# Table-mounted SCARA robot arm, 500 mm reach, 10 kg

**Who needs it, and why**
- Small factories that assemble, pack and load parts, and want one arm for both light, fast work and heavy grippers.
- We are a specialist maker and sell through dealers, who install the arm and service it on site with hand tools.
- Middle price class: cost matters, but not above reliability.
- 400 a year.

**Work**
- Reach 500 mm, payload 10 kg; work as close as 180 mm to the shoulder axis.
- Shoulder at least 120° each way, elbow 130°, tool roll 300°; vertical stroke 180 mm.
- With 2 kg: 5 m/s in the plane, 1,000 mm/s vertically, 900°/s in roll.
- With 10 kg: 10 m/s² in the plane.
- Repeatability in the plane ±0.03 mm.
- Peak loads at the tool: 540 N along its axis, 160 N sideways, 16 N m in roll.

**Safety**
- The load must not drop when power fails; an operator must be able to lower it by hand.
- If control fails at full speed with 2 kg, the shoulder and elbow must stop before the arm strikes its own structure.

**Limits**
- Mass up to 32 kg.
- Up to 650 mm above the mounting face; fixed parts up to 200 mm behind the shoulder axis, cables excluded.
- Dry indoor use, IP20.

**Must fit**
- Pedestal or table edge: four M10 bolts on 150 x 148 mm, and two 8 mm dowels 140 mm apart, 80 mm ahead of the rear bolts. The tool may work below this face.
- Tools with the ISO 9409-1-31.5-4-M5 holes, centred on a 20 h7 end with a 14 mm bore.
- Our separate control cabinet: 200 V servo supply, 1,000 W of motors in total.
- 15 signal lines and two 4 mm air tubes from the rear to the arm.

# The design

## What 10 kg at 500 mm asks

The heavy case sets torque and the light case sets speed. I design for 12 m/s² with 10 kg, to keep some margin over the 10 asked. I take 10 kg for the outer arm with its drives, 6 kg for the inner arm and 1.35 kg for the vertical shaft, the quill. Stretched out, payload and quill give 11.35 x 0.5² = 2.8 kg m² about the shoulder. The outer arm adds about 1.4 and the inner arm about 0.15. At 12 / 0.5 = 24 rad/s² that is about 105 N m.

About the elbow, payload and quill give 0.86 kg m² and the arm about 0.33. At 12 / 0.275 = 44 rad/s² that is 52 N m.

## Dividing the reach

The links are 225 and 275 mm. With the elbow at 145° the tool comes in to 158 mm. Links of 200 and 300 would reach only 178 mm at that angle, which leaves 2 mm against the 180 asked. The longer outer link also has to hold three motors in a row, from the one on the elbow's axis to the quill.

## Joints without play

One arc-minute of play at the shoulder is 0.15 mm at the tool, five times the repeatability asked. That rules out an ordinary planetary gearbox, so shoulder, elbow and roll have strain wave gears.

- Shoulder: 400 W, 1.27 N m, 80 to 1. The drive is limited to 63 N m rated and 137 peak, against 105 needed.
- Elbow: 200 W, 0.64 N m, 50 to 1, with 22 N m rated and 56 peak, against 52.

At 375 and 588°/s both motors turn at about 5,000 rpm, which becomes a buying condition.

Each joint has one crossed roller bearing, because it takes tilt in 13 mm of height. At the elbow, the 540 N thrust, the arm's weight and a side load along the arm at the bottom of the stroke add up to about 220 N m. That gives 2 x 220 / 0.0643 = 6.8 kN on the rollers, or 7.3 kN with the direct loads, against 20.9 kN static: a factor of 2.9. The shoulder's factor is about 2.4.

The steel hubs have hardened, ground lands for the lip seals. The elbow's gear housing is 7075, because it rides on the arm.

## One shaft that lifts and rolls

A separate ball screw beside the quill would need a second mast and a carriage with a rotary bearing. Each extra kilogram out there costs 0.5² x 24 = 6 N m at the shoulder. I use one hollow shaft, 20 mm outside and 14 inside, that is both ball screw and spline. The price is that the lift motor must follow every roll.

With a 20 mm lead, 0.64 N m gives 2π x 0.64 / 0.02 = 200 N before losses, rated at 180; the peak is 540 N. Payload and quill weigh 111 N and ask 0.35 N m of the 1.27 N m brake. A button on the arm releases it, with 24 V from the cabinet or, in a mains failure, from a battery box.

The roll gear, 30 to 1, sits in the nose, after the belt. Were it at the motor, the belt would carry 16 / 0.0239 = 670 N. Behind the gear it carries about 30 N, so a 9 mm belt does. The gear must be made to order, since the quill needs a 21 mm bore and the stock size has 19.

The lift belt sees about 80 N at peak thrust. It is set with a 90 N pull, 45 N in each strand, so its slack strand keeps about 5 N. That is little, and must be tested for tooth jump.

## Getting the leads past two turning joints

Solid motors and hubs fill both axes, so no lead can pass through them. A cast bracket arches back over the shoulder and carries a conduit to the outer arm. Its two swivels stand exactly on the shoulder and elbow axes, 225 mm apart in every pose, so the conduit swings with the inner arm and keeps its shape. The inner arm needs no wiring.

The bundle lays up to 20.3 mm and passes the swivels' 25 mm bores. Clips at both ends keep pull off the plugs.

The bracket has a cost: the controller must keep |shoulder + 2 x elbow| under 335°, or the outer arm meets it.

## Stopping a runaway

The shoulder's peg is a solid 22 mm pin, seated in both floor and roof of the inner arm, so its screw bears no blow. It meets urethane pads on two blocks cast on the base. I estimate 50 J, of which a pad takes about 11; steel and casting must take the rest. A motor that still drives adds up to 137 x 11 / 86 = 18 J while the pad gives, so peg and block have to be worked out for that too.

The elbow's peg has a urethane cone over a steel head on a 12 mm neck, which bends and absorbs the blow. I expect it to stop the arm at about 147.7°. The outer arm runs only 12 mm above the inner one, and a 16 mm cover on the shoulder would meet it at 147.8°, which is too thin a margin. The cover is therefore 10 mm high, and the outer arm clears it by 2 mm.

## Making 400 a year

- **Base and bracket:** sand-cast A356, milled at their seats. Cores form the cable way and the motor room, which would take much welding in plate.
- **Arms:** 6063 extrusions with three chambers, 134 x 61 and 111 x 50 mm. At 347 and 387 mm a piece they use about 139 and 155 m a year, and need milling only where joints, drives and pegs sit. The outer arm's ceiling is extruded 8.5 mm thick and milled to 8, so that the elbow gear's seat cleans up all round.
- **Gear parts:** turned, since nearly every face is round about one axis.
- **Covers and end caps:** moulded ABS, drafted so that the moulds need no slides.
- **Panels, lids and the washers under the gears' screws:** laser-cut steel.
- **Bought:** motors, gear sets, bearings, seals, screw-spline unit, belts, conduit and connectors, and the parts of the battery box, which isn't in the model.

## Assembly and the dealer's bench

Each gear is closed on the bench. The shoulder's is joined to its motor there and drops into the base, and the inner arm goes on its hub. The outer arm gets its gear from below and the elbow motor from above, and follows. Belts are laid in through a window in the arm's top; quill and nose then enter their loops. The harness is drawn through bracket and conduit before the covers go on.

The motor cover carries no harness. With the user panel unplugged and the arm stretched, it lifts off and shows motors and belts. Tensioning is easy, but a new belt means drawing the quill and dropping the nose.

## Check against the brief

- **Reach 500 mm, inner radius 180:** met, 500 and 158.
- **Payload 10 kg at 10 m/s²:** met by calculation, at 12 m/s²; at the 10 asked, the elbow needs 43 of its 56 N m.
- **Axis ranges:** met singly, ±132°, ±145° and ±360°. Missed together: with the shoulder at 120°, the elbow stops at 107° the same way, or sooner with a wide tool. More needs another path for the leads: does the buyer want that corner?
- **Stroke 180 mm:** met, 200. The tip ends 105 mm below the foot.
- **Speeds:** 375°/s x 0.5 m + 588°/s x 0.275 m = 6.1 m/s, with 1,100 mm/s and 1,000°/s; met if the motors hold their speed.
- **Repeatability:** to be tested. Fully down, 160 N sideways bends the quill by 0.7 mm or more, so heavy tools need time to settle.
- **Tool loads:** 16 N m met singly. The lift's 540 N is 3 x 180, with nothing over an assumed tenth of losses: these must be measured, and higher ones need a smaller pulley on the lift motor, which turns at only 3,300 of its 5,000 rpm; a stronger motor would pass the 1,000 W. Missed together until the roll gear's maker confirms 18 N m in the present size. At 540 N the screw itself asks 1.7 N m of the roll drive, so a gear for 16 would leave about 14 for the tool. It is therefore ordered for 18: 16 + 1.7, and the screw's losses. A larger gear doesn't go into the nose, which would then have to grow. Side load: 160 N x 255 mm gives about 120 MPa on the quill's 17.8 mm core, about a third of what even unhardened shaft steel yields at; fatigue at the ball grooves is still to be calculated. The spline nut and the roll gear's bearing take the same load at a longer lever, and are to be tested.
- **Load held without power:** missed until roll has a brake too. The lift's brake has 3.6 times the torque needed, but on the roll side only the gear's friction keeps the quill from screwing down; to be tested. The roll motor needs a holding brake too, though only for 0.35 / 30 = 0.012 N m. It must be a thin one, since the lift motor's is 40 mm long and the cable clip leaves 29 above the roll motor. That brake, and new ways for the leads that cross there, have to be worked out.
- **Lowering by hand:** met while the cabinet has power; otherwise not shown until the battery box is drawn and tried on the brake. In a mains failure the cabinet gives the button no current, so a battery box is to come with the arm: eight 3 V lithium cells make 24 V, for the brake's 0.3 A. With the cabinet locked off and its drivers discharged, the box's plug takes the place of the cabinet's in the power socket and feeds only button and brake. The operator holds the tool, presses the button and lowers it. The cells are renewed every year.
- **Runaway:** missed where both joints are turned far the same way, since only the controller keeps the outer arm off the bracket. A monitor apart from the controller must cut the drives and short the motors' windings in time; the braking angles are to be measured, and cost speed near the bracket. The stops of the single joints are to be tested, the elbow first. Afterwards the pad or elbow peg is renewed and the gear checked.
- **Mass 32 kg:** met, 28 kg estimated.
- **Height 650, rear 200 mm:** met, under 596 and 179.
- **Pedestal, tool holes, signal and air lines:** met: 11 mm holes for M10 bolts on 150 x 148 mm, 8 mm dowel holes 140 apart and 80 ahead of the rear bolts; four M5 on 31.5 mm round a 20 h7 end with a 14 bore; 15 pins and two 4 mm tubes.
- **200 V, 1,000 W:** met, 400 + 3 x 200 W.
- **IP20 and service on site:** to be tested.
- **Reliability:** not shown; the life of gears, bearings and flexing leads, and the motors' heating, depend on a duty cycle to be agreed with the buyer.
- **Price class:** not costed; needs quotes for 400 a year, the made-to-order roll gear first.

## A quill that may sink, an arm that may strike

The roll motor's brake, the battery box and the monitor that keeps the outer arm off the bracket aren't in the model that follows. All three hold up its release, and so does the roll gear until its maker confirms it, since the nose depends on its size.

design.py (build123d, millimetres) builds the pieces and their assembly, and ends with product, the parts list, where each made piece names the folder of its shop programs. Its other words: bodies: what moves as one, the first standing still; joins: how the copies of a body hold; joints: a tree, each at 0 in the pose drawn; stops: copies that meet at the end of a range; loops: pins that close a linkage; couples: gears, screws, belts and cables; cables: drawn only; order: each copy with the way it comes from, and how far; show: about six seconds of the product at work; stands: false if it is held, hung or bolted down; mounted: what a wall, door or bench holds; bends: pressed aside as the other moves; edge: stands at a table's edge; yearly: how many are made in a year; spec: the ratings, loads, sizes and flows of such a product; drives: what moves each axis; tools: tool points with their payload; unit: two parts of one bought reducer or screw. Part 1 of 4:

FILE: design.py
"""Four-axis SCARA robot, 500 mm reach, 10 kg: strain wave gears at shoulder, elbow and wrist, and a belt-driven screw-spline quill."""
import math
from functools import cache
from types import SimpleNamespace as Sizes

from build123d import *


# ---------------------------------------------------------------- main sizes
LINK_1, LINK_2 = 225, 275
REACH = LINK_1 + LINK_2
J1_RANGE, J2_RANGE, J4_RANGE, STROKE = 132, 145, 360, 200
OVERRUN = 2  # from either end of the working stroke to its buffer
PILOT_PLAY, BODY_PLAY = 0.03, 0.12  # taken off a spigot that centres in a bore, and off a gear housing that slides into base or arm

# Metric screws: pitch, tap drill, clearance hole, counterbore; head diameter and key of ISO 4762; head of ISO 7380
PITCH = {3: 0.5, 4: 0.7, 5: 0.8, 6: 1, 12: 1.75}
TAP_DRILL = {3: 2.5, 4: 3.3, 5: 4.2, 6: 5}
CLEAR = {3: 3.4, 4: 4.5, 5: 5.5, 6: 6.6}
COUNTERBORE = {3: 6.5, 4: 8, 5: 10, 6: 11}
CAP_HEAD = {3: (5.5, 2.5), 4: (7, 3), 5: (8.5, 4), 6: (10, 5)}
BUTTON_HEAD = {3: (5.7, 1.65, 2), 4: (7.6, 2.2, 2.5), 5: (9.5, 2.75, 3)}
TAP_RUN_OUT = 4  # pitches drilled beyond a blind thread
DOWEL_D, DOWEL_L, DOWEL_PRESS, DOWEL_HOLE, DOWEL_SLIP = 4, 12, 3.98, 8, 4.03  # the pin, the reamed hole that it is pressed into, and the one that slips over it


def ring_of(pcd, angles):
    return [(pcd / 2 * math.cos(math.radians(a)), pcd / 2 * math.sin(math.radians(a))) for a in angles]


def evenly(count, start=0):
    return [start + 360 * k / count for k in range(count)]


def both_sides(*points):
    return [(x, side * y) for x, y in points for side in (-1, 1)]


def corners(x, y):
    return both_sides((-x, y), (x, y))


# ---------------------------------------------------------------- base
CAST_DRAFT = 1  # on the walls of the base
FOOT_FRONT, BASE_BACK, FOOT_HALF, FOOT_T, FOOT_R = 72, -133, 85, 14, 14
PAD_TOP, REAR_PAD, FRONT_PAD, PAD_INSIDE = 16.5, (-120, -84), (30, 60), 58  # the raised pads under the bolts, from and to
FOOT_HOLES, FOOT_HOLE_D, FOOT_SPOT_D, FOOT_SPOT_Z = both_sides((-105, 74), (45, 74)), 11, 22, 15  # for M10 bolts, ISO 273, on ISO 7089 washers, with room for a 24 socket
FOOT_DOWELS, FOOT_DOWEL_D, FOOT_DOWEL_DEPTH = both_sides((-25, 70)), 8, 9
RELIEF_HALF, RELIEF_DEPTH = 56, 4  # under the foot, between its two rails
COLUMN_D, COLUMN_TOP, BOX_HALF, BOX_TOP, BOX_EDGE_R, BOX_BLEND_R, FOOT_BLEND_R = 135, 148, 59, 141, 5, 6, 3
BASE_WALL, BASE_REAR_WALL, BASE_FLOOR_TOP, DECK_UNDER, CORED_MOUTH = 8, 10, 12, 132, 100
STOP_DECK, STOP_DECK_BACK = 15, -101  # the roof of the box is so thick under the stops, and back to there
HATCH = Sizes(back=-115, front=40, half=40, r=14)  # opening in the floor
STOP_ANGLE, STOP_RADIUS, STOP_LONG, STOP_TOP, STOP_DRAFT = 147, 83, 21, 166, 1.5  # the two blocks that the shoulder's peg meets
STOP_BACK, STOP_THICK = 6, 28  # a block's face lies so far behind its angle; its thickness
STOP_PAD = Sizes(wide=17, high=21, t=16, r=2, z=154)  # urethane, on the face of each block
EARTH_RIB = Sizes(back=-113.5, face=-112, front=-104, inside=34.5, low=23, high=59, y=39.5, screws=(28, 54), spot=12)  # in the base, behind the sockets' window; about as thick as the wall that feeds it
SOCKET_WINDOW = Sizes(half=46, low=21, high=61, r=7)
HARNESS_WINDOW = Sizes(half=14, low=94, high=126, r=7)
BRACKET_SCREWS = [(y, z) for z in (92, 128) for y in (-23, 23)]
PANEL_T, PANEL_HALF, PANEL_LOW, PANEL_TOP = 2, 58, 15, 138
PANEL_SCREWS = [(y, z) for z in (24, 73, 132) for y in (-53.5, 53.5)]
FLOOR_PLATE = Sizes(back=-128, front=53, half=53, t=2, r=6)
FLOOR_SCREWS = both_sides((-121, 46), (-45, 47), (46, 46))

# ---------------------------------------------------------------- cable bracket
BRACKET_BACK, BRACKET_NOSE, BRACKET_TOP, BRACKET_SLOPE, BRACKET_SHOULDER = -175, 25, 358, 30, -44
BRACKET_HALF, BRACKET_RIDGE_HALF, BRACKET_BAND, BRACKET_KNEE_R, BRACKET_NOSE_R = 30, 13, 7, 18, 4
BRACKET_FOOT_HALF, BRACKET_FOOT_LOW, BRACKET_FOOT_FRONT_TOP, BRACKET_FOOT_BACK_TOP, BRACKET_FLARE_TOP = 40, 65, 143, 163, 185
BRACKET_THROAT, BRACKET_UNDER, BRACKET_CREASE, BRACKET_CHIN = 255, 307, 317, 337
BRACKET_WALL, BRACKET_SEAT_WALL, CHANNEL_HALF, CHANNEL_FLOOR, CHANNEL_END = 7, 9, 22, 80, -62
BRACKET_MOUTH = 32  # square opening under the top plate
CLIP_BOSS = Sizes(face=-148, low=139, high=158, z=148, half=25, tap=9)  # across the cable way, above the window: the seat of the lower clip
TAN_SLOPE = math.tan(math.radians(BRACKET_SLOPE))
BRACKET_KNEE = BRACKET_TOP - (BRACKET_SHOULDER - BRACKET_BACK) * TAN_SLOPE
BRACKET_HEEL = BRACKET_FOOT_LOW + BASE_BACK - BRACKET_BACK  # the underside rises at 45 degrees
TOP_PLATE = Sizes(back=-42, front=29, half=33, t=9, r=4, edge=0.7)
TOP_PLATE_SCREWS = both_sides((-25, 26), (20, 26))
LID_T, LID_MARGIN, LID_SCREW_IN = 2, 0.5, 4  # sheet covers over the channel
LID_SLOPE_LENGTH, LID_SLOPE_SCREWS, LID_NECK_SCREWS, LID_FOOT_SCREWS = 138, (27, 120), (190, 256), (120,)
HEEL_PLATE_FROM, HEEL_PLATE_TO, HEEL_PLATE_SCREWS = 8, 58, (15, 48)  # along the underside, from its lowest edge

# ---------------------------------------------------------------- arms
INNER = Sizes(z=177, h=61, half=67, flat_half=62.5, band=14, back=-58, front=289, top=11, floor=11, void_half=38, web=8, side=6, ports=corners(57.5, 25.5))
OUTER = Sizes(z=250, h=50, half=55.5, flat_half=52, band=9, back=-54, front=333, top=8.5, floor=7, void_half=31, web=9, side=5, ports=corners(47.5, 20.5))
J2_SEAT_WALL = 8  # what is left of the outer arm's top over the elbow's gear, whose seat is milled all round into the extruded ceiling
INNER_TOP, OUTER_TOP = INNER.z + INNER.h, OUTER.z + OUTER.h
ARM_EDGE_R, VOID_R, ACCESS_D = 2, 3, 72
CAP_EDGE, CAP_CROWN, CAP_WALL, CAP_BOSS_D, CAP_BOSS_H, CAP_SEAT = 4, 5, 2.5, 9.4, 6.5, 3
CAP_INSIDE_R = 0.8  # where the crown meets the walls; a larger one would sink the face
JOINT_COVER = Sizes(side=112, r=20, h=10, draft=8, edge=4, wall=2.5, screws=corners(42, 42), well=7.5)  # so low that the outer arm passes over the shoulder's
GATE_LAND = Sizes(wide=8, high=2, draft=1)  # on the back of a joint cover's rim, where the gate is cut off flush
J1_PEG = Sizes(x=86, d=22, h=23, inside=55, m=6, tap=13)  # a solid pin through the arm's floor and up into a seat in its roof, where a screw holds it
PEG_SCREW = Sizes(length=16, head=13.4, sunk=0.1)  # ISO 10642, flush in the arm's top
J2_PEG = Sizes(x=134, d=28, tip=24, h=19, flange=5, head=21, neck_d=12, neck=8, root=0.8,
               spigot_d=16, spigot=5.5, m=12, relief=3, relief_d=9.6, stud=23)  # its steel head, the neck that bends in a runaway, its spigot through the arm's floor and its stud
PEG_SPOT_D, PEG_SPOT = 26, 1  # spot face for that peg's washer, so that the roll motor's pulley slides over it
PEG_SINK, GLUE_PLAY = PEG_SCREW.head / 2 + PEG_SCREW.sunk, 0.1
CAP_DOWELS = ring_of(100, [180])  # clocks the shoulder's cap, which has the zero hole, on its ring
ZERO_PINS = [(48, 0), (48, 28)]  # from the shoulder and the elbow: at zero a 4 mm pin drops through the inner arm into the next link

# ---------------------------------------------------------------- covers of the outer arm; side views as (x, z, corner radius) from the elbow and from the quill
HOOD_WALL, RIM_H, RIM_SEAT, HOOD_WELL_D, HOOD_BOSS_D = 3, 10, 3, 6.5, 11  # wall and bosses
HOOD_INSIDE_R = HOOD_WALL / 2  # in the inside corners of rim and panels
HOOD_ROOT_R = 1.2  # where the wall stands on the rim: as much as the narrowest ledge holds
HOOD_SLOPE, HOOD_RIDGE = 6, 132  # the top of the motor cover: its rise in degrees, its height over the elbow


def hood_top(x):
    return HOOD_RIDGE + x * math.tan(math.radians(HOOD_SLOPE))


MOTOR_HOOD = Sizes(side=[(-53, -10, 0), (-37, hood_top(-37), 17), (217, hood_top(217), 40), (222, -10, 0)], half=40.5, draft=2, edge=8,
                   panel=[(-26, -10, 0), (-3, 98, 16), (190, 131, 22), (195, -10, 0)], panel_half=44.5, border=[(4.5, 5), (9, 6)], panel_blend=HOOD_INSIDE_R,
                   rim=(-53, 223, 51, 8), rim_back_draft=4, screws=both_sides((-40, 45.8), (85, 47), (210, 45.8)))  # the mould shuts on the rim's back, in the slot, so it leans more
TOWER = Sizes(side=[(-38, -10, 0), (-27, 296, 17), (37, 258, 26), (45, -10, 0)], half=37.5, draft=2, edge=14,
              panel=[(-33, -10, 0), (-31.5, 32, 4), (-15, 41, 22), (-12, 279, 7), (25, 254, 30), (36.5, -10, 0)], panel_half=41, border=[(2.5, 2.5), (15, 4)], panel_blend=0,
              rim=(-40, 46, 48.5, 21), rim_back_draft=2, screws=both_sides((-16, 44.3), (20, 44.3)))
GLAND_THREAD, GLAND_PITCH, GLAND_SEAT_Z = 32, 1.5, 128
HOOD_SLOT = Sizes(half=26, top=135, draft=1, lip=2.5, gap=1)  # round the conduit's elbow and down the back, so that the cover lifts off past the conduit
USER_X, USER_PANEL, USER_WINDOW, USER_SCREWS = 98, (68, 52, 1.5), (56, 42), corners(30.5, 22)  # on top of the motor cover

# ---------------------------------------------------------------- nose, quill and conduit
NOSE_D, NOSE_STEP, NOSE_TAPER, NOSE_END_D, NOSE_H, NOSE_SPIGOT_D, NOSE_SPIGOT_H = 91, 34, 5, 82, 52, 90, 3
NOSE_EAR_PCD, NOSE_EAR_W, NOSE_EAR_T, NOSE_EAR_BLEND, NOSE_SEAT = 104, 12, 3.5, 4.5, 30
NOSE_EARS = ring_of(NOSE_EAR_PCD, evenly(4, 45))
QUILL_D, QUILL_BORE, QUILL_TIP, QUILL_L, LEAD = 20, 14, 95, 465, 20  # tool end: 20 h7 with a 14 bore
SPLINE_NUT = Sizes(d=35, length=59, flange_d=54, flange_t=6, pcd=45, groove=30)
SPLINE_TRACKS = Sizes(count=4, start=45, ball=3, at=10.7)
TOOL_COLLAR = Sizes(z=99, d=45, h=17, m=4, at=18, seat=3.5, seat_w=8, level=11.5, groove=(14.5, 0.9, 0.4))
# Under the collar: the holes of ISO 9409-1-31.5-4-M5. The tool centres on the quill's end
TOOL_PCD = 31.5
TOOL_FACE = Sizes(screws=ring_of(TOOL_PCD, evenly(4, 45)), m=5, depth=7, pin=ring_of(TOOL_PCD, [90]), pin_d=5, pin_depth=6)
TOOL_RING = Sizes(t=1.2, groove=19.2, slot=1.3, width=1.75, gap=3, recess_d=24, recess=1.5)  # snap ring SW 20, on which the collar hangs
DOG_SCREW = Sizes(m=6, length=12, dog_d=4, dog_l=3)  # ISO 4028; its point enters the quill's wall and clocks the collar
BELLOWS = Sizes(z=116, wall=1.5, cuff_d=47, cuff_h=10.5, fold_d=66, folds=(15, 32.5), waist_d=30, waist=25.5, neck_d=38, grip_d=34.2, neck_z=39.5, h=49)
STOP_SLEEVE_D = 25  # inside the bellows: the buffer at the top of the stroke
CONDUIT = Sizes(d=35, root_d=31.5, bore=28, pitch=5, start=388, straight=20, rise_r=110, fall_r=125, fall=45, pitches=60)
SWIVEL = Sizes(d=47, h=10, bore=25, neck_d=30, thread_l=9, cap_d=46, cap_top=36, ring_d=50, elbow_d=37, sleeve_d=42, sleeve_end=41)

# ---------------------------------------------------------------- inside: gears, motors and belts
FLOOR_TAP, RING_TAP, LID_TAP, CAP_TAP, COVER_TAP, PLATE_TAP = 6, 11, 7, 8, 7, 11  # depths of thread
PANEL_TAP, TOP_PLATE_TAP, HUB_TAP, EAR_TAP, NOSE_TAP, EARTH_TAP = 7, 8, 12.5, 10, 7, 10
# Servo flange 60 square, IEC 60072 pattern: pilot 50, four holes on 70, shaft 14 x 30 with a DIN 6885 key
MOTOR = Sizes(side=60, flange_t=6.5, pilot_d=50, pilot_h=3, pcd=70, shaft_d=14, shaft_l=30, collar_d=17, collar_h=4, encoder=18, brake=40, key=(5, 20), key_from=7, socket_y=12, socket_pitch=16)
MOTOR_SCREWS = ring_of(MOTOR.pcd, evenly(4, 45))
CASE_200W, CASE_400W, ROTOR_D, PLUG_H, PLUG_BOOT = 52, 67.5, 30, 9, 11
LEAD_D = Sizes(power=6.5, user=6.5, trunk=6.5, encoder=5, brake=4.5, air=4, earth=3, wire=2)  # outside diameters of the flexing cables, tubes and wires


def gear_joint(**sizes):
    """A strain wave joint. Its zero is the output face; the stations below it run toward the motor.

    The bearing lies in the housing, under the cap's spigot; or, where the cap is a cup, in the cap, on the housing's spigot."""
    g = Sizes(**sizes)
    g.cap_top = -1
    g.neck_low = g.cap_top - g.cap_h
    g.bearing_top = g.neck_low - (CUP_FLOOR if g.cupped else CAP_SPIGOT)
    g.bearing_low = g.bearing_top - g.bearing[2]
    g.cap_end = g.bearing_low - CAP_SPIGOT if g.cupped else g.neck_low + CLAMP_GAP
    g.housing_top = g.cap_end - CLAMP_GAP
    g.hub_end = g.bearing_top - HUB_SEAT
    g.disc_top = g.hub_end - CLAMP_GAP
    g.cup_face = g.bearing_low - DISC_T
    g.washer_low = g.cup_face - g.boss_t - CUP_WASHER_T
    g.cord_z, g.cord_bore = g.bearing_low - CORD_FROM if g.cupped else g.bearing_top + CORD_FROM, round(g.bearing[1] - 2 * CORD)
    g.spline_seat = g.cup_face - g.cup_l
    g.spline_low = g.spline_seat - g.spline_w
    g.adapter_floor = g.spline_low - g.spline_m - 2
    g.motor_face = g.spline_seat - 0.5 - MOTOR.shaft_l
    g.out_screws, g.out_dowel = ring_of(g.out_pcd, evenly(8, 22.5)), ring_of(g.out_pcd, [0])
    g.cap_screws = ring_of(g.cap_pcd, evenly(8, 0 if g.cupped else 22.5))
    g.cup_screws, g.cup_pins = ring_of(g.cup_pcd, evenly(8)), ring_of(g.cup_pcd, evenly(4, 22.5))
    g.pin_low = g.cup_face - g.boss_t + 0.3
    g.pin_press, g.pin_slip, g.pin_depth = g.pin[0] + DOWEL_PRESS - DOWEL_D, g.pin[0] + DOWEL_SLIP - DOWEL_D, math.ceil(g.pin_low + g.pin[1] - g.hub_end + 1)
    g.spline_screws = ring_of(g.spline_pcd, evenly(12))
    return g


CAP_SUNK, CAP_SUNK_D, DISC_SPIGOT, GEAR_TAP, CUP_TAP, MOTOR_TAP, UNIT_TAP = 4.5, 7.5, 2.5, 10, 12, 9, 7
# Cap and clamp disc stop short of housing and hub by three times the width tolerance of the bearing's rings (0 / -0.1), so all their screws' force goes through the rings
CLAMP_GAP = 0.3
MOTOR_CORD_BORE = 54  # O-ring between a gear's adapter and its motor's flange
CAP_SPIGOT, CUP_FLOOR, HUB_SEAT, DISC_T, CUP_WASHER_T, HUB_WASHER_T = 4, 1, 5.5, 4, 1.5, 3
CORD, CORD_GROOVE, CORD_DEPTH, CORD_FROM = 1.5, 2, 1.2, 2.25
END_WASHER_D, END_WASHER_T = 18, 3
# bearing: bore, outside, width, roller circle, roller; seal: shaft, outside, width; pin: the flexspline's dowels; hub_washer: bore, outside
J1 = gear_joint(ratio=80, bearing=(60, 90, 13, 74.2, 4.9), seal=(70, 85, 8), cupped=False, cap_d=108, cap_h=12, cap_pcd=98, body_d=106, housing_low=-60, pilot_d=40, out_pcd=54, out_m=6, hub_washer=(41, 67),
                spline_d=85, spline_w=10, spline_pcd=75, spline_m=4, teeth_d=63.5, cup_l=21.8, boss_d=40, boss_t=5.3, boss_bore=20, cup_pcd=30, cup_tap=8.5, pin=(4, 24), hub_d=25, room_d=67,
                adapter_d=105, adapter_screws=ring_of(97, evenly(6)))
J2 = gear_joint(ratio=50, bearing=(50, 80, 13, 64.3, 4.9), seal=(58, 72, 8), cupped=True, cap_d=85, cap_h=11, cap_pcd=88, body_d=98, housing_low=INNER_TOP - OUTER_TOP + J2_SEAT_WALL, pilot_d=26, out_pcd=40, out_m=5, hub_washer=(28, 52),
                spline_d=70, spline_w=7.5, spline_pcd=62, spline_m=3, teeth_d=50.8, cup_l=21.3, boss_d=32, boss_t=4.3, boss_bore=16, cup_pcd=24, cup_tap=9, pin=(3, 20), hub_d=23, room_d=55,
                adapter_d=92, adapter_screws=ring_of(84, [a + b for a in (0, 180) for b in (-35, -20, 20, 35)]))
RING_PCD, RING_UNDER = 122, COLUMN_TOP - INNER.z
RING_SCREWS, RING_DOWELS = ring_of(RING_PCD, evenly(12)), ring_of(RING_PCD, [165])
J2_NOSE_D, J2_NOSE_HOLE, J2_ADAPTER_HALF, J2_FLANGE_T, PILOT_H = 76, 76.5, 36.5, INNER_TOP - OUTER_TOP - J2.motor_face, 4

BELT = Sizes(pitch=5, teeth=30, width=9, back=1.17, land=0.57, od=46.6, depth=2.2, groove=3.3, tip=0.45)  # HTD 5M
LIFT_BELT, ROLL_BELT = 350, 520
LIFT_X, ROLL_X = (LINK_2 - (length - BELT.pitch * BELT.teeth) / 2 for length in (LIFT_BELT, ROLL_BELT))  # motors, from the elbow
MOTOR_PLATE, PLATE_SLOTS, BELT_TAKE_UP = (66, 80, 6, 7), corners(16, 35.5), 2
UNHOOK = 8  # with its plate's screws out, a motor slides this far toward the quill, and its belt passes the pulley's flange
ROLL_SUNK, ROLL_POCKET = 16, (ROLL_X - MOTOR_PLATE[0] / 2 - BELT_TAKE_UP - 1, ROLL_X + MOTOR_PLATE[0] / 2 + UNHOOK, MOTOR_PLATE[1] / 2 + 1, MOTOR_PLATE[3])
BELT_WINDOW = (ROLL_X, 217, 29, 11)  # in the arm's top, under the motor cover: both belts are laid in, hooked and plucked through it
MOTOR_PULLEY = Sizes(hub_d=33, hub_l=8, flange_d=51, flange_t=1.5, face=11)
QUILL_PULLEY = Sizes(h=13, seat_d=36, seat_h=3, bore=21.5, screws=ring_of(30, evenly(6)), sunk=3.5, sunk_d=6)
SCREW_NUT = Sizes(d=48, flange_d=64, flange_t=6, screws=ring_of(56, evenly(6, 30)), below=7.5, above=13, nut_d=37, nut_low=11.5, nut_l=48)  # compact series for a 20 shaft
NUT_CAP = Sizes(d=47, bore=40, hole=22, flange_t=11, lid=3, clear=1)
NUT_CAP_TOP = SCREW_NUT.nut_l - SCREW_NUT.nut_low + NUT_CAP.clear + NUT_CAP.lid
ROLL_GEAR = Sizes(ratio=30, flange_d=84, flange_t=7, screws=ring_of(74, evenly(12)), body_d=64, body_l=28.5, out_d=54, out_l=20, shaft_d=26, bore=21, input_l=35.5)
NOSE_LIP, NOSE_GAP, NOSE_RECESS, ROLL_OPENING = 8, 0.5, NOSE_SPIGOT_H + 0.5, ROLL_GEAR.body_d + 2  # the lip runs round the spline nut's flange as a gap seal
SPLINE_SCREWS = ring_of(SPLINE_NUT.pcd, evenly(6))
TOP_COLLAR = Sizes(d=36, h=8, m=3, at=14, seat=4.5, seat_w=6, level=4, groove=None)  # low, so that it stays under the tower's roof while the stop sleeve is squeezed
BUFFER_BORE, BUFFER_D, BUFFER_T, COLLAR_SLIT = 19.5, 38, 6, 1.5
CIRCLIP = Sizes(t=1.2, groove=19, slot=1.3, width=2.6, lug=4, gap=3.6, hole=2)  # DIN 471, 20 x 1.2
CLIP = Sizes(d=20, width=12, t=0.8, liner=1.5, screw=17.5, end=23)  # the twelve leads lay up to 20.3, so its liner grips them
CLIP_RISE = CLIP.d / 2 + CLIP.liner + CLIP.t
SUPPORT = Sizes(x=57, front=65, half=25.5, r=4, t=3, ears=(0, 33, 31), step=35, angle=45, bend=3, clip_z=101.5, knee=14, skirt_half=27.5, skirt_low=1)
SUPPORT_DROP = GLAND_SEAT_Z - SUPPORT.t - CLIP_RISE - SUPPORT.clip_z
POST = Sizes(flats=8, m=5, stud=14, thread_l=10, tap=9, length=GLAND_SEAT_Z - SUPPORT.t - J2_FLANGE_T - MOTOR.flange_t)
POSTS, BEHIND_POSTS = [p for p in MOTOR_SCREWS if p[0] > 0], [p for p in MOTOR_SCREWS if p[0] < 0]  # two posts stand in for the elbow motor's front screws
DSUB = Sizes(flange=(39.2, 12.5, 1), posts=33.3, post_hole=3.2, shell=(24.7, 7.9, 6), rear=(27.5, 10.7, 9), cutout=(29, 12), lean=10, post_l=6)  # IEC 60807 shell size A, mounted from the front
USER_PLUG = Sizes(size=(18, 6.5, 6), nose=(16, 4.5, 4))  # 2 x 8 ways at 2 mm, on the back of a D-sub
# Circular bulkhead sockets: thread, its length, flange, shell, depth behind the panel's face, rings of pins as (circle, count), longer earth pins
POWER = Sizes(m=28, thread_l=10, flange=33, shell=26, depth=18, pins=((18, 15), (10, 8)), earths=ring_of(10, evenly(2)))
ENCODER = Sizes(m=16, thread_l=8, flange=20, shell=15, depth=14, pins=((8, 9), (3, 3)), earths=[])
PIN_L, EARTH_PIN_L = 7, 9.5
POWER_AT, ENCODER_AT, USER_AT, AIR_AT, AIR_THREAD, STUD_AT = (27, 41), (-16, 49), (-9, 28), [(-37.5, 31), (-37.5, 51)], 12, (3, 56)  # (y, z) on the rear panel
ARM_USER_AT, ARM_AIR_AT, BUTTON_AT, BUTTON_THREAD = (19, 0), both_sides((0, 10.5)), (-19, 0), 12  # on the user panel
BOARD = Sizes(x=-85, size=(50, 66, 1.6), screws=corners(21, 29), hole=3.2, standoff=10, standoff_d=4.2, cell_pegs=[(-9, -23.25), (3, 23.25)], peg_hole=2.6, trunk=(-18, 0), encoders=[(16, y) for y in (-18, -6, 6, 18)])
ARM_EARTH, EARTH_STUD = (47, -35), (4, 10)  # on top of the outer arm, from the elbow; the rear panel's stud
LUG_L, LUG_T, TOOTHED_WASHER, AIR_INSIDE, INSERT = 13, 0.8, (4.3, 8, 0.5), 14, (3, 4, 3)
BUTTON = Sizes(head_d=14, head_h=1.5, d=9, proud=0.3, travel=1.5, thread_l=12, depth=18, tabs=5, tab_l=5, tab=(0.5, 2.2), plug=(10, 5, 7))

UP, DOWN = (Align.CENTER, Align.CENTER, Align.MIN), (Align.CENTER, Align.CENTER, Align.MAX)


# ---------------------------------------------------------------- sketches and features that many pieces share
def outline(points, plane=Plane.XY, grow=0):
    """A closed sketch through (x, y) or (x, y, corner radius)."""
    with BuildSketch() as sketch:
        with BuildLine():
            Polyline(*[p[:2] for p in points], close=True)
        make_face()
        for p in points:
            if len(p) > 2 and p[2]:
                fillet(sketch.vertices().sort_by_distance((*p[:2], 0))[0], p[2])
        if grow:
            offset(amount=grow, kind=Kind.INTERSECTION)
    return plane * sketch.sketch


def chamfered(points):
    """The corners of a half section (r, z) or (r, z, chamfer), with each chamfer drawn out."""
    drawn = []
    for before, p, after in zip(points[-1:] + points[:-1], points, points[1:] + points[:1]):
        if len(p) == 2:
            drawn.append(p)
        else:
            drawn += [tuple(p[i] + (q[i] - p[i]) * p[2] / math.dist(p[:2], q[:2]) for i in (0, 1)) for q in (before, after)]
    return drawn


def half_section(points):
    return outline(chamfered(points), Plane.XZ)


def side_plane(y):
    """The XZ plane moved to y."""
    return Plane.XZ.offset(-y)


def facing(origin, normal, x_dir=None):
    """The plane of a face, with its normal pointing out of the metal."""
    return Plane(origin, x_dir=x_dir or ((0, 1, 0) if abs(normal[1]) < 0.5 else (1, 0, 0)), z_dir=normal)


def over(z):
    return Plane.XY.offset(z)


def under(z):
    return facing((0, 0, z), (0, 0, -1), (1, 0, 0))


def mirrored(points):
    """Points as a plane that looks down sees them."""
    return [(x, -y) for x, y in points]


def bore(plane, points, d, depth):
    with Locations(plane), Locations(*points):
        Cylinder(d / 2, depth, align=DOWN, mode=Mode.SUBTRACT)


def tapped(plane, points, m, depth, through=False):
    bore(plane, points, m, depth)
    if not through:
        bore(plane, points, TAP_DRILL[m], depth + TAP_RUN_OUT * PITCH[m])


def slab(x0, x1, half, r, plane=Plane.XY):
    return outline([(x0, -half, r), (x1, -half, r), (x1, half, r), (x0, half, r)], plane)


def window(w, plane):
    return outline([(-w.half, w.low, w.r), (w.half, w.low, w.r), (w.half, w.high, w.r), (-w.half, w.high, w.r)], plane)


CENTRE = [(0, 0)]
BASE_REAR = Plane.YZ.offset(BASE_BACK)  # looks forward, into the base
BASE_REAR_FACE = facing((BASE_BACK, 0, 0), (-1, 0, 0), (0, -1, 0))


# ---------------------------------------------------------------- base
LEAN = math.tan(math.radians(CAST_DRAFT))


@cache
def base_outside(stock=0):
    """The base as a solid. A pattern has stock on the foot, the top and the rear."""
    back, toe = BASE_BACK - 16, BOX_HALF + 2.5 * FOOT_BLEND_R
    with BuildPart() as box:
        extrude(slab(back, 0, BOX_HALF + BOX_TOP * LEAN, 0), BOX_TOP, taper=CAST_DRAFT)
        fillet(box.edges().group_by(Axis.Z)[-1].filter_by(Axis.X), BOX_EDGE_R)
    with BuildPart() as body:
        Cone(COLUMN_D / 2 + COLUMN_TOP * LEAN, COLUMN_D / 2 - stock * LEAN, COLUMN_TOP + stock, align=UP)
        add(box.part)
        fillet([e for e in body.edges() if all(COLUMN_D / 2 - 1 < math.hypot(p.X, p.Y) < COLUMN_D / 2 + 4 and p.X < -1 for p in (e @ 0, e @ 0.5, e @ 1))
                and 1 < e.center().Z < BOX_TOP + 0.1], BOX_BLEND_R)
        split(bisect_by=over(FOOT_T - 1))
        extrude(slab(back - 10, FOOT_FRONT + 10, FOOT_HALF + 10, 0, over(FOOT_T - 1)), 1)
        fillet([e for e in body.edges() if abs(e.center().Z - FOOT_T) < 0.01 and e.center().X > back + 1 and max(abs(p.Y) for p in (e @ 0, e @ 1)) < FOOT_HALF], FOOT_BLEND_R)
        extrude(slab(back + 1, FOOT_FRONT - 0.5, toe, FOOT_R / 2) + slab(REAR_PAD[1], FRONT_PAD[0], FOOT_HALF - 1, 0), 2 * COLUMN_TOP, mode=Mode.INTERSECT)
    with BuildPart() as foot:
        extrude(slab(BASE_BACK - 3 - stock * LEAN, FOOT_FRONT + stock * LEAN, FOOT_HALF + stock * LEAN, FOOT_R, over(-stock)), PAD_TOP + stock, taper=CAST_DRAFT)
        extrude(slab(back, 0, toe + 0.5, 0, over(-stock)), FOOT_T + stock, taper=CAST_DRAFT)
        for x0, x1, half in ((back, REAR_PAD[0], 2 * FOOT_HALF), (REAR_PAD[1], FRONT_PAD[0], 2 * FOOT_HALF), (FRONT_PAD[1], FOOT_FRONT + 10, 2 * FOOT_HALF), (0, FOOT_FRONT, PAD_INSIDE)):
            extrude(slab(x0, x1, half, 0, over(FOOT_T)), PAD_TOP, taper=-45, mode=Mode.SUBTRACT)
    with BuildPart() as stop:
        with BuildSketch(over(BOX_TOP)):
            with Locations((STOP_RADIUS, STOP_THICK / 2)):
                RectangleRounded(STOP_LONG, STOP_THICK, 2.5)
        extrude(amount=STOP_TOP - BOX_TOP, taper=STOP_DRAFT)
        extrude(slab(STOP_RADIUS - 40, STOP_RADIUS + 40, STOP_THICK + 20, 0, over(BOX_TOP)), -1)
        fillet(stop.edges().group_by(Axis.Z)[-1], 1.5)
        fillet([e for e in stop.edges() if abs(e.center().Z - BOX_TOP) < 0.01 and math.hypot(e.center().X - STOP_RADIUS, e.center().Y - STOP_THICK / 2) < STOP_THICK], 2)
        split(bisect_by=over(BOX_TOP + 0.1))
        extrude(stop.faces().sort_by(Axis.Z)[0], 1)
    with BuildPart() as base:
        block = Rot(0, 0, STOP_ANGLE) * Pos(0, STOP_BACK, 0) * stop.part
        add([body.part, foot.part, block, mirror(block, Plane.XZ, mode=Mode.PRIVATE)])
        split(bisect_by=Plane((BASE_BACK - 1.7 * stock, 0, 0), z_dir=(1, 0, -1.1 * LEAN * bool(stock))))
    return base.part


@cache
def base_room():
    """The cored room in the base."""
    r, roof, mouth = COLUMN_D / 2 - BASE_WALL, BOX_TOP - BASE_WALL, CORED_MOUTH
    with BuildPart() as room:
        for front, top in ((0, BOX_TOP - STOP_DECK), (STOP_DECK_BACK, roof)):
            with BuildPart():
                box = extrude(slab(BASE_BACK + BASE_REAR_WALL, front, BOX_HALF - BASE_WALL + roof * LEAN / 2, 5, over(BASE_FLOOR_TOP)), top - BASE_FLOOR_TOP)
                fillet(box.edges().group_by(Axis.Z)[0] + box.edges().group_by(Axis.Z)[-1], 4)
        revolve(outline([(0, BASE_FLOOR_TOP - 1), (r + 2, BASE_FLOOR_TOP - 1, 4), (r, DECK_UNDER - 10, 6), (mouth / 2, DECK_UNDER + 3), (mouth / 2, COLUMN_TOP + 5), (0, COLUMN_TOP + 5)], Plane.XZ), Axis.Z)
        extrude(slab(HATCH.back, HATCH.front, HATCH.half, HATCH.r, over(-5)), BASE_FLOOR_TOP + 10)
        e = EARTH_RIB
        extrude(outline([(e.inside, e.low, 3), (BOX_HALF, e.low), (BOX_HALF, e.high), (e.inside, e.high, 3)], Plane.YZ.offset(e.back)), e.front - e.back, dir=(1, 0, 0), mode=Mode.SUBTRACT)
        fillet([edge for edge in room.edges(Select.LAST) if edge.bounding_box().min.Y > BOX_HALF - BASE_WALL], 2)
    return room.part


EARTH_FACE = facing((EARTH_RIB.face, 0, 0), (-1, 0, 0), (0, -1, 0))
EARTH_SCREWS = [(-EARTH_RIB.y, z) for z in EARTH_RIB.screws]  # one for the supply's wire, one for the wire that goes on


def make_base():
    with BuildPart() as base:
        add(base_outside())
        add(base_room(), mode=Mode.SUBTRACT)
        bore(over(COLUMN_TOP), CENTRE, J1.body_d, COLUMN_TOP - DECK_UNDER + 2)
        extrude(slab(BASE_BACK - 1, FOOT_FRONT + 1, RELIEF_HALF, 0), RELIEF_DEPTH, mode=Mode.SUBTRACT)
        bore(over(PAD_TOP), FOOT_HOLES, FOOT_HOLE_D, PAD_TOP)
        bore(over(PAD_TOP + 5), FOOT_HOLES, FOOT_SPOT_D, PAD_TOP + 5 - FOOT_SPOT_Z)
        bore(under(0), FOOT_DOWELS, FOOT_DOWEL_D, FOOT_DOWEL_DEPTH)
        tapped(under(RELIEF_DEPTH), FLOOR_SCREWS, 3, FLOOR_TAP)
        with BuildSketch(EARTH_FACE):  # bare metal for the earth lugs
            SlotCenterPoint((-EARTH_RIB.y, sum(EARTH_RIB.screws) / 2), EARTH_SCREWS[0], EARTH_RIB.spot)
        extrude(amount=EARTH_RIB.face - EARTH_RIB.back + 1, mode=Mode.SUBTRACT)
        tapped(EARTH_FACE, EARTH_SCREWS, 4, EARTH_RIB.front - EARTH_RIB.face, through=True)
        with Locations((0, 0, COLUMN_TOP)):
            Cone(J1.body_d / 2 - 1, J1.body_d / 2 + 1, 2, align=DOWN, mode=Mode.SUBTRACT)  # lead-in for the drive
        tapped(over(COLUMN_TOP), RING_SCREWS, 6, RING_TAP)
        bore(over(COLUMN_TOP), RING_DOWELS, DOWEL_PRESS, DOWEL_HOLE)
        for opening in (SOCKET_WINDOW, HARNESS_WINDOW):
            extrude(window(opening, BASE_REAR), BASE_REAR_WALL + 5, dir=(1, 0, 0), mode=Mode.SUBTRACT)
        tapped(BASE_REAR_FACE, BRACKET_SCREWS, 6, BASE_REAR_WALL + 4, through=True)
        tapped(BASE_REAR_FACE, PANEL_SCREWS, 3, PANEL_TAP)
    return base.part


# ---------------------------------------------------------------- cable bracket
def on_slope(x, below=0):
    """Height of the bracket's sloping back at x, or of a line that far under it."""
    return BRACKET_KNEE + (x - BRACKET_BACK) * TAN_SLOPE - below / math.cos(math.radians(BRACKET_SLOPE))


def slope_reaches(z, below=0):
    return BRACKET_BACK + (z - on_slope(BRACKET_BACK, below)) / TAN_SLOPE


def bracket_sides():
    """Side views of the neck and head: along the ridge in the middle, and on the flanks."""
    rear = [(BRACKET_BACK, BRACKET_FLARE_TOP), (BRACKET_BACK, BRACKET_KNEE, BRACKET_KNEE_R), (BRACKET_SHOULDER, BRACKET_TOP), (BRACKET_NOSE, BRACKET_TOP), (BRACKET_NOSE, BRACKET_CHIN, 4)]
    band = BRACKET_BACK + BRACKET_BAND
    ridge = rear + [(BRACKET_NOSE - BRACKET_CHIN + BRACKET_UNDER, BRACKET_UNDER, 25), (BASE_BACK + (BRACKET_UNDER - BRACKET_THROAT) / TAN_SLOPE, BRACKET_UNDER, 40), (BASE_BACK, BRACKET_THROAT, 16), (BASE_BACK, BRACKET_FLARE_TOP)]
    flank = rear + [(BRACKET_NOSE - BRACKET_CHIN + BRACKET_CREASE, BRACKET_CREASE, 4), (slope_reaches(BRACKET_CREASE, BRACKET_BAND), BRACKET_CREASE, 130), (band, on_slope(band, BRACKET_BAND), 8), (band, BRACKET_FLARE_TOP)]
    return ridge, flank


def nose_blend():
    """What the rounding takes off an upright edge of the bracket's nose."""
    r = BRACKET_NOSE_R
    with BuildPart() as corner:
        with BuildSketch(over(BRACKET_CREASE)), Locations((BRACKET_NOSE - r, BRACKET_HALF - r)):
            Rectangle(2 * r, 2 * r, align=(Align.MIN, Align.MIN))
            Circle(r, mode=Mode.SUBTRACT)
        extrude(amount=BRACKET_TOP + 5 - BRACKET_CREASE)
    return corner.part


@cache
def bracket_half():
    """One half of the bracket as a solid: a V-faced neck and head, a flare, and the foot on the base."""
    (ridge, flank), band, flare = bracket_sides(), BRACKET_BACK + BRACKET_BAND, []
    for turn in map(math.radians, range(0, 61, 15)):
        fall, spread = math.sin(turn) / math.sin(math.radians(60)), 2 * (1 - math.cos(turn))
        z_back, z_front = (BRACKET_FLARE_TOP + (z - BRACKET_FLARE_TOP) * fall for z in (BRACKET_FOOT_BACK_TOP, BRACKET_FOOT_FRONT_TOP))
        y_back, y_front = (y + (BRACKET_FOOT_HALF - y) * spread for y in (BRACKET_HALF, BRACKET_RIDGE_HALF))
        z_band = z_back + (z_front - z_back) * BRACKET_BAND / (BASE_BACK - BRACKET_BACK)
        flare.append(Face(Wire.make_polygon([(BRACKET_BACK, 0, z_back), (BRACKET_BACK, y_back, z_back), (band, y_back, z_band), (BASE_BACK, y_front, z_front), (BASE_BACK, 0, z_front)])))
    with BuildPart() as half:
        loft([outline(ridge, side_plane(0)), outline(ridge, side_plane(BRACKET_RIDGE_HALF)), outline(flank, side_plane(BRACKET_HALF))], ruled=True)
        loft(flare)
        extrude(outline([(BRACKET_BACK, BRACKET_FOOT_BACK_TOP), (BASE_BACK, BRACKET_FOOT_FRONT_TOP), (BASE_BACK, BRACKET_FOOT_LOW), (BRACKET_BACK, BRACKET_HEEL)], Plane.XZ), BRACKET_FOOT_HALF, dir=(0, 1, 0))
        add(nose_blend(), mode=Mode.SUBTRACT)
    return half.part


@cache
def bracket_channel():
    """The cored cable way, open to the back and the top."""
    out, w, seat = BRACKET_BACK - 10, BRACKET_WALL, BASE_BACK - BRACKET_SEAT_WALL
    low, roof, band = BRACKET_FOOT_FRONT_TOP - 15, BRACKET_TOP - w - 1, BRACKET_BACK + BRACKET_BAND
    rear = [(out, low), (out, on_slope(out, -10)), (CHANNEL_END - 5, on_slope(CHANNEL_END - 5, -10)), (CHANNEL_END + 3.5, on_slope(CHANNEL_END + 3.5, w)),
            (slope_reaches(roof, w), roof), (BRACKET_NOSE - w, roof, 3), (BRACKET_NOSE - w, BRACKET_CHIN + 2, 3)]
    deep = rear + [(BRACKET_NOSE - BRACKET_CHIN + BRACKET_UNDER - 2, BRACKET_UNDER + w, 18), (BASE_BACK + (BRACKET_UNDER - BRACKET_THROAT) / TAN_SLOPE - 2, BRACKET_UNDER + w, 45), (seat + 1, BRACKET_THROAT + 4, 22), (seat + 1, low)]
    shallow = rear + [(BRACKET_NOSE - BRACKET_CHIN + BRACKET_CREASE - 4, BRACKET_CREASE + 4, 4), (slope_reaches(BRACKET_CREASE + 4, BRACKET_BAND), BRACKET_CREASE + 4, 120), (band, on_slope(band, BRACKET_BAND), 8), (band, low)]
    ridge = BRACKET_RIDGE_HALF - 4
    with BuildPart() as way:
        loft([outline(shallow, side_plane(-CHANNEL_HALF)), outline(deep, side_plane(-ridge)), outline(deep, side_plane(ridge)), outline(shallow, side_plane(CHANNEL_HALF))], ruled=True)
        extrude(outline([(seat, CHANNEL_FLOOR, 3), (seat, BRACKET_FOOT_FRONT_TOP - 3, 3), (out, BRACKET_FOOT_BACK_TOP - 3), (out, CHANNEL_FLOOR)], Plane.XZ), BRACKET_FOOT_HALF - w - 1, both=True)
        b = CLIP_BOSS
        extrude(outline([(b.face, b.low, 2), (BASE_BACK, b.low), (BASE_BACK, b.high + 12), (b.face, b.high + 1)], Plane.XZ), BRACKET_FOOT_HALF, both=True, mode=Mode.SUBTRACT)
        extrude(window(Sizes(half=b.half, low=b.low - 5, high=b.high, r=3), Plane.YZ.offset(b.face)), b.face - out, dir=(-1, 0, 0))
        extrude(slab(-BRACKET_MOUTH / 2, BRACKET_MOUTH / 2, BRACKET_MOUTH / 2, 10, over(roof - 5)), w + 15)
    return way.part


BRACKET_REAR_FACE = facing((BRACKET_BACK, 0, 0), (-1, 0, 0), (0, -1, 0))
BRACKET_SLOPE_FACE = facing((BRACKET_BACK, 0, BRACKET_KNEE), (-TAN_SLOPE, 0, 1), (0, -1, 0))
BRACKET_HEEL_FACE = facing((BASE_BACK, 0, BRACKET_FOOT_LOW), (-1, 0, -1), (0, -1, 0))
CLIP_FACE, CLIP_SCREW = facing((CLIP_BOSS.face, 0, CLIP_BOSS.z), (-1, 0, 0)), [(CLIP.screw, 0)]
LID_HOLES = [(BRACKET_REAR_FACE, [(s * (half - LID_SCREW_IN), z) for half, rows in ((BRACKET_HALF, LID_NECK_SCREWS), (BRACKET_FOOT_HALF, LID_FOOT_SCREWS)) for z in rows for s in (-1, 1)]),
             (BRACKET_SLOPE_FACE, [(s * (BRACKET_HALF - LID_SCREW_IN), v) for v in LID_SLOPE_SCREWS for s in (-1, 1)]),
             (BRACKET_HEEL_FACE, [(s * (BRACKET_FOOT_HALF - LID_SCREW_IN), v) for v in HEEL_PLATE_SCREWS for s in (-1, 1)])]


def make_bracket():
    with BuildPart() as bracket:
        add(bracket_half())
        mirror(about=Plane.XZ)
        add(bracket_channel(), mode=Mode.SUBTRACT)
        extrude(window(HARNESS_WINDOW, BASE_REAR), BRACKET_SEAT_WALL + 1, dir=(-1, 0, 0), mode=Mode.SUBTRACT)
        bore(BASE_REAR, BRACKET_SCREWS, CLEAR[6], BRACKET_SEAT_WALL)
        tapped(over(BRACKET_TOP), TOP_PLATE_SCREWS, 3, TOP_PLATE_TAP)
        tapped(CLIP_FACE, CLIP_SCREW, 5, CLIP_BOSS.tap)
        for face, holes in LID_HOLES:
            tapped(face, holes, 3, LID_TAP)
    return bracket.part


def make_bracket_top_plate():
    p = TOP_PLATE
    with BuildPart() as plate:
        extrude(outline([(p.back, -p.half), (p.front, -p.half, p.r), (p.front, p.half, p.r), (p.back, p.half)]), p.t)
        chamfer(plate.edges().group_by(Axis.Z)[-1].sort_by(Axis.X)[1:], p.edge)
        extrude(outline([(p.back, 1), (p.back + p.t - 1, p.t), (p.back, p.t)], Plane.XZ), p.half, both=True, mode=Mode.SUBTRACT)
        Hole(GLAND_THREAD / 2)  # M32 x 1.5
        with Locations(*TOP_PLATE_SCREWS):
            Hole(CLEAR[3] / 2)
    return plate.part


# ---------------------------------------------------------------- arms, their caps and the joint covers
def arm_outline(a):
    """Across an arm, about its middle: flat top and bottom, and flanks of three facets."""
    right = [(a.flat_half, -a.h / 2, ARM_EDGE_R), (a.half, -a.band / 2), (a.half, a.band / 2), (a.flat_half, a.h / 2, ARM_EDGE_R)]
    return right + [(-p[0], *p[1:]) for p in right[::-1]]


def arm_voids(a):
    """The three chambers of the extrusion."""
    low, high, near = a.floor - a.h / 2, a.h / 2 - a.top, a.void_half + a.web
    far = (a.half + a.flat_half) / 2 - a.side
    side = [(near, low + 2, VOID_R), (far, low + 2, VOID_R), (far, high - 2, VOID_R), (near, high - 2, VOID_R)]
    return [[(-a.void_half, low, VOID_R), (a.void_half, low, VOID_R), (a.void_half, high, VOID_R), (-a.void_half, high, VOID_R)], side, [(-y, z, r) for y, z, r in side[::-1]]]


def arm_ends(a):
    return [facing((a.back, 0, a.h / 2), (-1, 0, 0), (0, -1, 0)), facing((a.front, 0, a.h / 2), (1, 0, 0))]


def arm_blank(a):
    across = Plane.YZ.offset(a.back).shift_origin((a.back, 0, a.h / 2))
    with BuildPart() as arm:
        extrude(outline(arm_outline(a), across), a.front - a.back, dir=(1, 0, 0))
        for void in arm_voids(a):
            extrude(outline(void, across), a.front - a.back, dir=(1, 0, 0), mode=Mode.SUBTRACT)
        for end in arm_ends(a):
            tapped(end, a.ports, 3, CAP_TAP)
    return arm.part


def shifted(points, x):
    return [(u + x, v) for u, v in points]


def lead_in(plane, point, d, size=0.5):
    with Locations(plane), Locations(point):
        Cone(d / 2 - size, d / 2 + size, 2 * size, align=DOWN, mode=Mode.SUBTRACT)


def make_inner_arm():
    a = INNER
    with BuildPart() as arm:
        add(arm_blank(a))
        for g, x, seat, access, pin in ((J1, 0, under(0), over(a.h), ZERO_PINS[:1]), (J2, LINK_1, over(a.h), under(0), ZERO_PINS[1:])):
            bore(seat, [(x, 0)], g.pilot_d, a.floor)
            lead_in(seat, (x, 0), g.pilot_d)
            bore(seat, shifted(g.out_screws, x), CLEAR[g.out_m], a.floor)
            bore(seat, shifted(mirrored(g.out_dowel), x), DOWEL_SLIP, a.floor)
            bore(access, [(x, 0)], ACCESS_D, a.floor + VOID_R)
            tapped(access, shifted(JOINT_COVER.screws, x), 3, COVER_TAP)
            bore(seat, shifted(pin, x), DOWEL_SLIP, a.floor)
            bore(access, shifted(mirrored(pin), x), CLEAR[5], a.floor)
        bore(under(0), [(J1_PEG.x, 0)], J1_PEG.d, J1_PEG.inside)
        lead_in(under(0), (J1_PEG.x, 0), J1_PEG.d)
        bore(over(a.h), [(J1_PEG.x, 0)], CLEAR[J1_PEG.m], a.top)
        with Locations((J1_PEG.x, 0, a.h)):
            Cone(CLEAR[J1_PEG.m] / 2, PEG_SINK, PEG_SINK - CLEAR[J1_PEG.m] / 2, align=DOWN, mode=Mode.SUBTRACT)
    return arm.part

def make_outer_arm():
    a, top, bottom = OUTER, over(OUTER.h), under(0)
    with BuildPart() as arm:
        add(arm_blank(a))
        bore(bottom, CENTRE, J2.body_d, a.h - J2_SEAT_WALL)  # elbow gear
        lead_in(bottom, (0, 0), J2.body_d)
        bore(top, CENTRE, J2_NOSE_HOLE, J2_SEAT_WALL)
        bore(top, J2.adapter_screws, CLEAR[4], J2_SEAT_WALL)
        bore(bottom, [(LINK_2, 0)], NOSE_SPIGOT_D, NOSE_RECESS)  # nose
        lead_in(bottom, (LINK_2, 0), NOSE_SPIGOT_D)
        bore(bottom, [(LINK_2, 0)], ROLL_OPENING, a.floor + VOID_R)
        tapped(bottom, shifted(NOSE_EARS, LINK_2), 4, EAR_TAP)
        bore(top, [(LINK_2, 0)], SCREW_NUT.d, a.top)  # screw nut
        lead_in(top, (LINK_2, 0), SCREW_NUT.d)
        tapped(top, shifted(SCREW_NUT.screws, LINK_2), 4, a.top + VOID_R, through=True)
        extrude(slab(*ROLL_POCKET, top), -ROLL_SUNK, mode=Mode.SUBTRACT)
        tapped(over(a.h - ROLL_SUNK), shifted(PLATE_SLOTS, ROLL_X), 4, PLATE_TAP)
        extrude(slab(*BELT_WINDOW, top), -a.top - 0.5, mode=Mode.SUBTRACT)
        tapped(top, shifted(PLATE_SLOTS, LIFT_X), 4, PLATE_TAP)
        tapped(top, MOTOR_HOOD.screws + shifted(TOWER.screws, LINK_2), 3, COVER_TAP)
        tapped(top, [ARM_EARTH], 4, EARTH_TAP)
        bore(bottom, [(J2_PEG.x, 0)], J2_PEG.spigot_d, a.floor)
        lead_in(bottom, (J2_PEG.x, 0), J2_PEG.spigot_d)
        bore(over(a.floor), [(J2_PEG.x, 0)], PEG_SPOT_D, PEG_SPOT)
        bore(bottom, mirrored(ZERO_PINS[1:]), DOWEL_SLIP, a.floor + VOID_R)
    return arm.part


@cache
def cap_solids(name):
    """An end cap's outside and its room: a crowned shell with a screw boss at each corner."""
    a = {"inner": INNER, "outer": OUTER}[name]
    radius, high = (a.half ** 2 + CAP_CROWN ** 2) / (2 * CAP_CROWN), CAP_EDGE + CAP_CROWN
    solids = []
    for wall, start in ((0, 0), (CAP_WALL, -1)):
        with BuildPart() as shell:
            extrude(outline(arm_outline(a) if not wall else [p[:2] for p in arm_outline(a)], over(start), -wall), high + 2, dir=(0, 0, 1), taper=2)
            if wall:  # the crown's underside, with its rounded corners along top and bottom
                side, roof, crown = a.h / 2 - wall - 0.3, high - wall, Axis((0, 0, high - radius), (0, 1, 0))
                section = outline([(-side - 0.4, roof - 12), (side + 0.4, roof - 12), (side, roof, CAP_INSIDE_R), (-side, roof, CAP_INSIDE_R)], Plane.YZ)
                revolve(section.rotate(crown, -15), crown, 30, mode=Mode.INTERSECT)
            else:
                with Locations((0, 0, high - radius)):
                    Cylinder(radius, 2 * a.h, rotation=(90, 0, 0), mode=Mode.INTERSECT)
            with Locations(*a.ports):
                if wall:
                    Box(CAP_BOSS_D + 2, CAP_BOSS_D + 1, 2 * high, mode=Mode.SUBTRACT)
                else:
                    Cone(CAP_BOSS_D / 2 - 0.3, CAP_BOSS_D / 2 - 0.6, CAP_BOSS_H, align=UP)
            if not wall:
                with Locations(*[(x, y, CAP_SEAT) for x, y in a.ports]):
                    Cone(COUNTERBORE[3] / 2 - 0.2, COUNTERBORE[3] / 2, high, align=UP, mode=Mode.SUBTRACT)
        solids.append(shell.part)
    return solids


def end_cap(name, a):
    outside, room = cap_solids(name)
    with BuildPart() as cap:
        add(outside)
        add(room, mode=Mode.SUBTRACT)
        bore(over(CAP_SEAT), a.ports, CLEAR[3], CAP_SEAT)
    return cap.part


def make_inner_end_cap():
    return end_cap("inner", INNER)


def make_outer_end_cap():
    return end_cap("outer", OUTER)


@cache
def joint_cover_solids():
    """The joint cover's outside, with its screw wells, and its room."""
    c, solids = JOINT_COVER, []
    for wall in (0, c.wall):
        with BuildPart() as shell:
            with BuildSketch():
                RectangleRounded(c.side - 2 * wall, c.side - 2 * wall, c.r - wall)
            extrude(amount=c.h - wall, taper=c.draft)
            fillet(shell.edges().group_by(Axis.Z)[-1], c.edge - wall)
            if not wall:
                extrude(slab(-c.side / 2, -c.side / 2 + c.wall, GATE_LAND.wide / 2, 0), GATE_LAND.high, taper=GATE_LAND.draft)
            with Locations(*[(x, y, c.wall - wall) for x, y in c.screws]):
                Cone(c.well / 2 + 0.7 * wall, c.well / 2 + 0.7 * wall + 0.4, c.h, align=UP, mode=Mode.SUBTRACT)
        solids.append(shell.part)
    return solids


def make_joint_cover():
    outside, room = joint_cover_solids()
    with BuildPart() as cover:
        add(outside)
        add(room, mode=Mode.SUBTRACT)
        bore(over(JOINT_COVER.wall), JOINT_COVER.screws, CLEAR[3], JOINT_COVER.wall)
    return cover.part


def peg_section(p, groove=True):
    """From the arm's underside down."""
    if p is J1_PEG:
        r = (p.d - PILOT_PLAY) / 2
        return [(0, p.h), (0, -p.inside), (r, -p.inside, 1), (r, p.h, 1)]
    r, spigot, thread_end, head = (p.head - GLUE_PLAY) / 2, (p.spigot_d - BODY_PLAY) / 2, -p.spigot - p.relief, p.flange + p.neck
    relief = [(p.m / 2, thread_end), (p.relief_d / 2, thread_end), (p.relief_d / 2, -p.spigot)] if groove else [(p.m / 2, -p.spigot)]
    neck = [(p.neck_d / 2, p.flange, p.root), (p.neck_d / 2, head), (r, head)] if groove else [(r, p.flange)]
    return [(0, p.h), (0, -p.stud), (p.m / 2, -p.stud, 1.2), *relief, (spigot, -p.spigot, 0.5), (spigot, 0),
            (p.d / 2, 0, 0.5), (p.d / 2, p.flange, 0.3), *neck, (r, p.h, 0.5)]


def turned(points):
    with BuildPart() as piece:
        revolve(half_section(points), Axis.Z)
    return piece.part


def make_j1_stop_peg():
    with BuildPart() as peg:
        revolve(half_section(peg_section(J1_PEG)), Axis.Z)
        tapped(under(-J1_PEG.inside), CENTRE, J1_PEG.m, J1_PEG.tap)
    return peg.part


def make_j2_stop_peg():
    return turned(peg_section(J2_PEG))


def stop_buffer_outside():
    p = J2_PEG
    return [(p.d / 2, 0), (p.tip / 2, p.h - p.flange, 0.5)]


def make_j2_stop_buffer():
    """The urethane cone that is bonded on the head and the flange of the elbow's peg."""
    r = J2_PEG.head / 2
    return turned([(r, 0, 0.5), *stop_buffer_outside(), (r, J2_PEG.h - J2_PEG.flange)])


def make_stop_pad():
    with BuildPart() as pad:
        with BuildSketch():
            RectangleRounded(STOP_PAD.wide, STOP_PAD.high, STOP_PAD.r)
        extrude(amount=STOP_PAD.t)
    return pad.part


# ---------------------------------------------------------------- motor cover and tower
def hood_body(h, wall):
    """A cover as a solid, or with wall the room in it: a drafted body with rounded edges, a raised panel on each flank, and a rim."""
    lean, back_lean = (math.tan(math.radians(draft)) for draft in (h.draft, h.rim_back_draft))
    with BuildPart() as body:
        extrude(outline(h.side, Plane.XZ, -wall), h.half + 5, both=True)
        extrude(outline([(s * (h.half - wall - z * lean), z) for s, z in ((-1, -20), (1, -20), (1, 320), (-1, 320))], Plane.YZ), 300, both=True, mode=Mode.INTERSECT)
        fillet([e for e in body.edges() if e.center().Z > 0 and abs(e.center().Y) > 5], h.edge - wall)
        split(bisect_by=Plane.XY)
    flank = lambda depth: Plane((0, h.panel_half - wall - depth, 0), x_dir=(1, 0, 0), z_dir=(0, -1, -lean))
    with BuildPart() as panel:
        loft([outline(h.panel, flank(0), -wall / 2)] + [outline(h.panel, flank(depth), grow - wall * (0.5 + k / 2)) for k, (depth, grow) in enumerate(h.border)], ruled=True)
        if wall:
            creases = [e for depth in (0, h.border[0][0]) for e in panel.edges() if all(abs(flank(depth).to_local_coords(e @ t).Z) < 0.1 for t in (0, 1))]
            fillet([e for e in creases if e.center().Z > 0], HOOD_INSIDE_R)
        split(bisect_by=Plane.XY)
    back, front, half, r = h.rim
    with BuildPart() as rim:
        loft([slab(back + wall + z * back_lean, front - wall - z * lean, half - wall - z * lean, r - wall - z * lean, over(z)) for z in (0, RIM_H - wall)], ruled=True)
        if wall:
            fillet(rim.edges().group_by(Axis.Z)[-1], HOOD_INSIDE_R)
    with BuildPart() as hood:
        add(body.part)
        add([panel.part, mirror(panel.part, Plane.XZ, mode=Mode.PRIVATE)])
        if h.panel_blend and not wall:
            fillet([e for e in hood.edges(Select.NEW) if e.center().Z > 0.1], h.panel_blend)
        add(rim.part)
        if not wall:
            ledge = hood.faces().filter_by(Plane.XY).sort_by(Axis.Z)[1]
            fillet(ledge.inner_wires()[0].edges(), HOOD_ROOT_R)
        with Locations(*[(x, y, 0 if wall else RIM_SEAT) for x, y in h.screws]):  # screw wells, and the bosses round them
            if wall:
                Cone(HOOD_BOSS_D / 2 - 0.3, HOOD_BOSS_D / 2, RIM_H, align=UP, mode=Mode.SUBTRACT)
            else:
                Cone(HOOD_WELL_D / 2 - 0.2, HOOD_WELL_D / 2, RIM_H + 20, align=UP, mode=Mode.SUBTRACT)
    return hood.part


USER_PLANE = Plane((USER_X, 0, hood_top(USER_X)), x_dir=(math.cos(math.radians(HOOD_SLOPE)), 0, math.sin(math.radians(HOOD_SLOPE))), z_dir=(-math.sin(math.radians(HOOD_SLOPE)), 0, math.cos(math.radians(HOOD_SLOPE))))
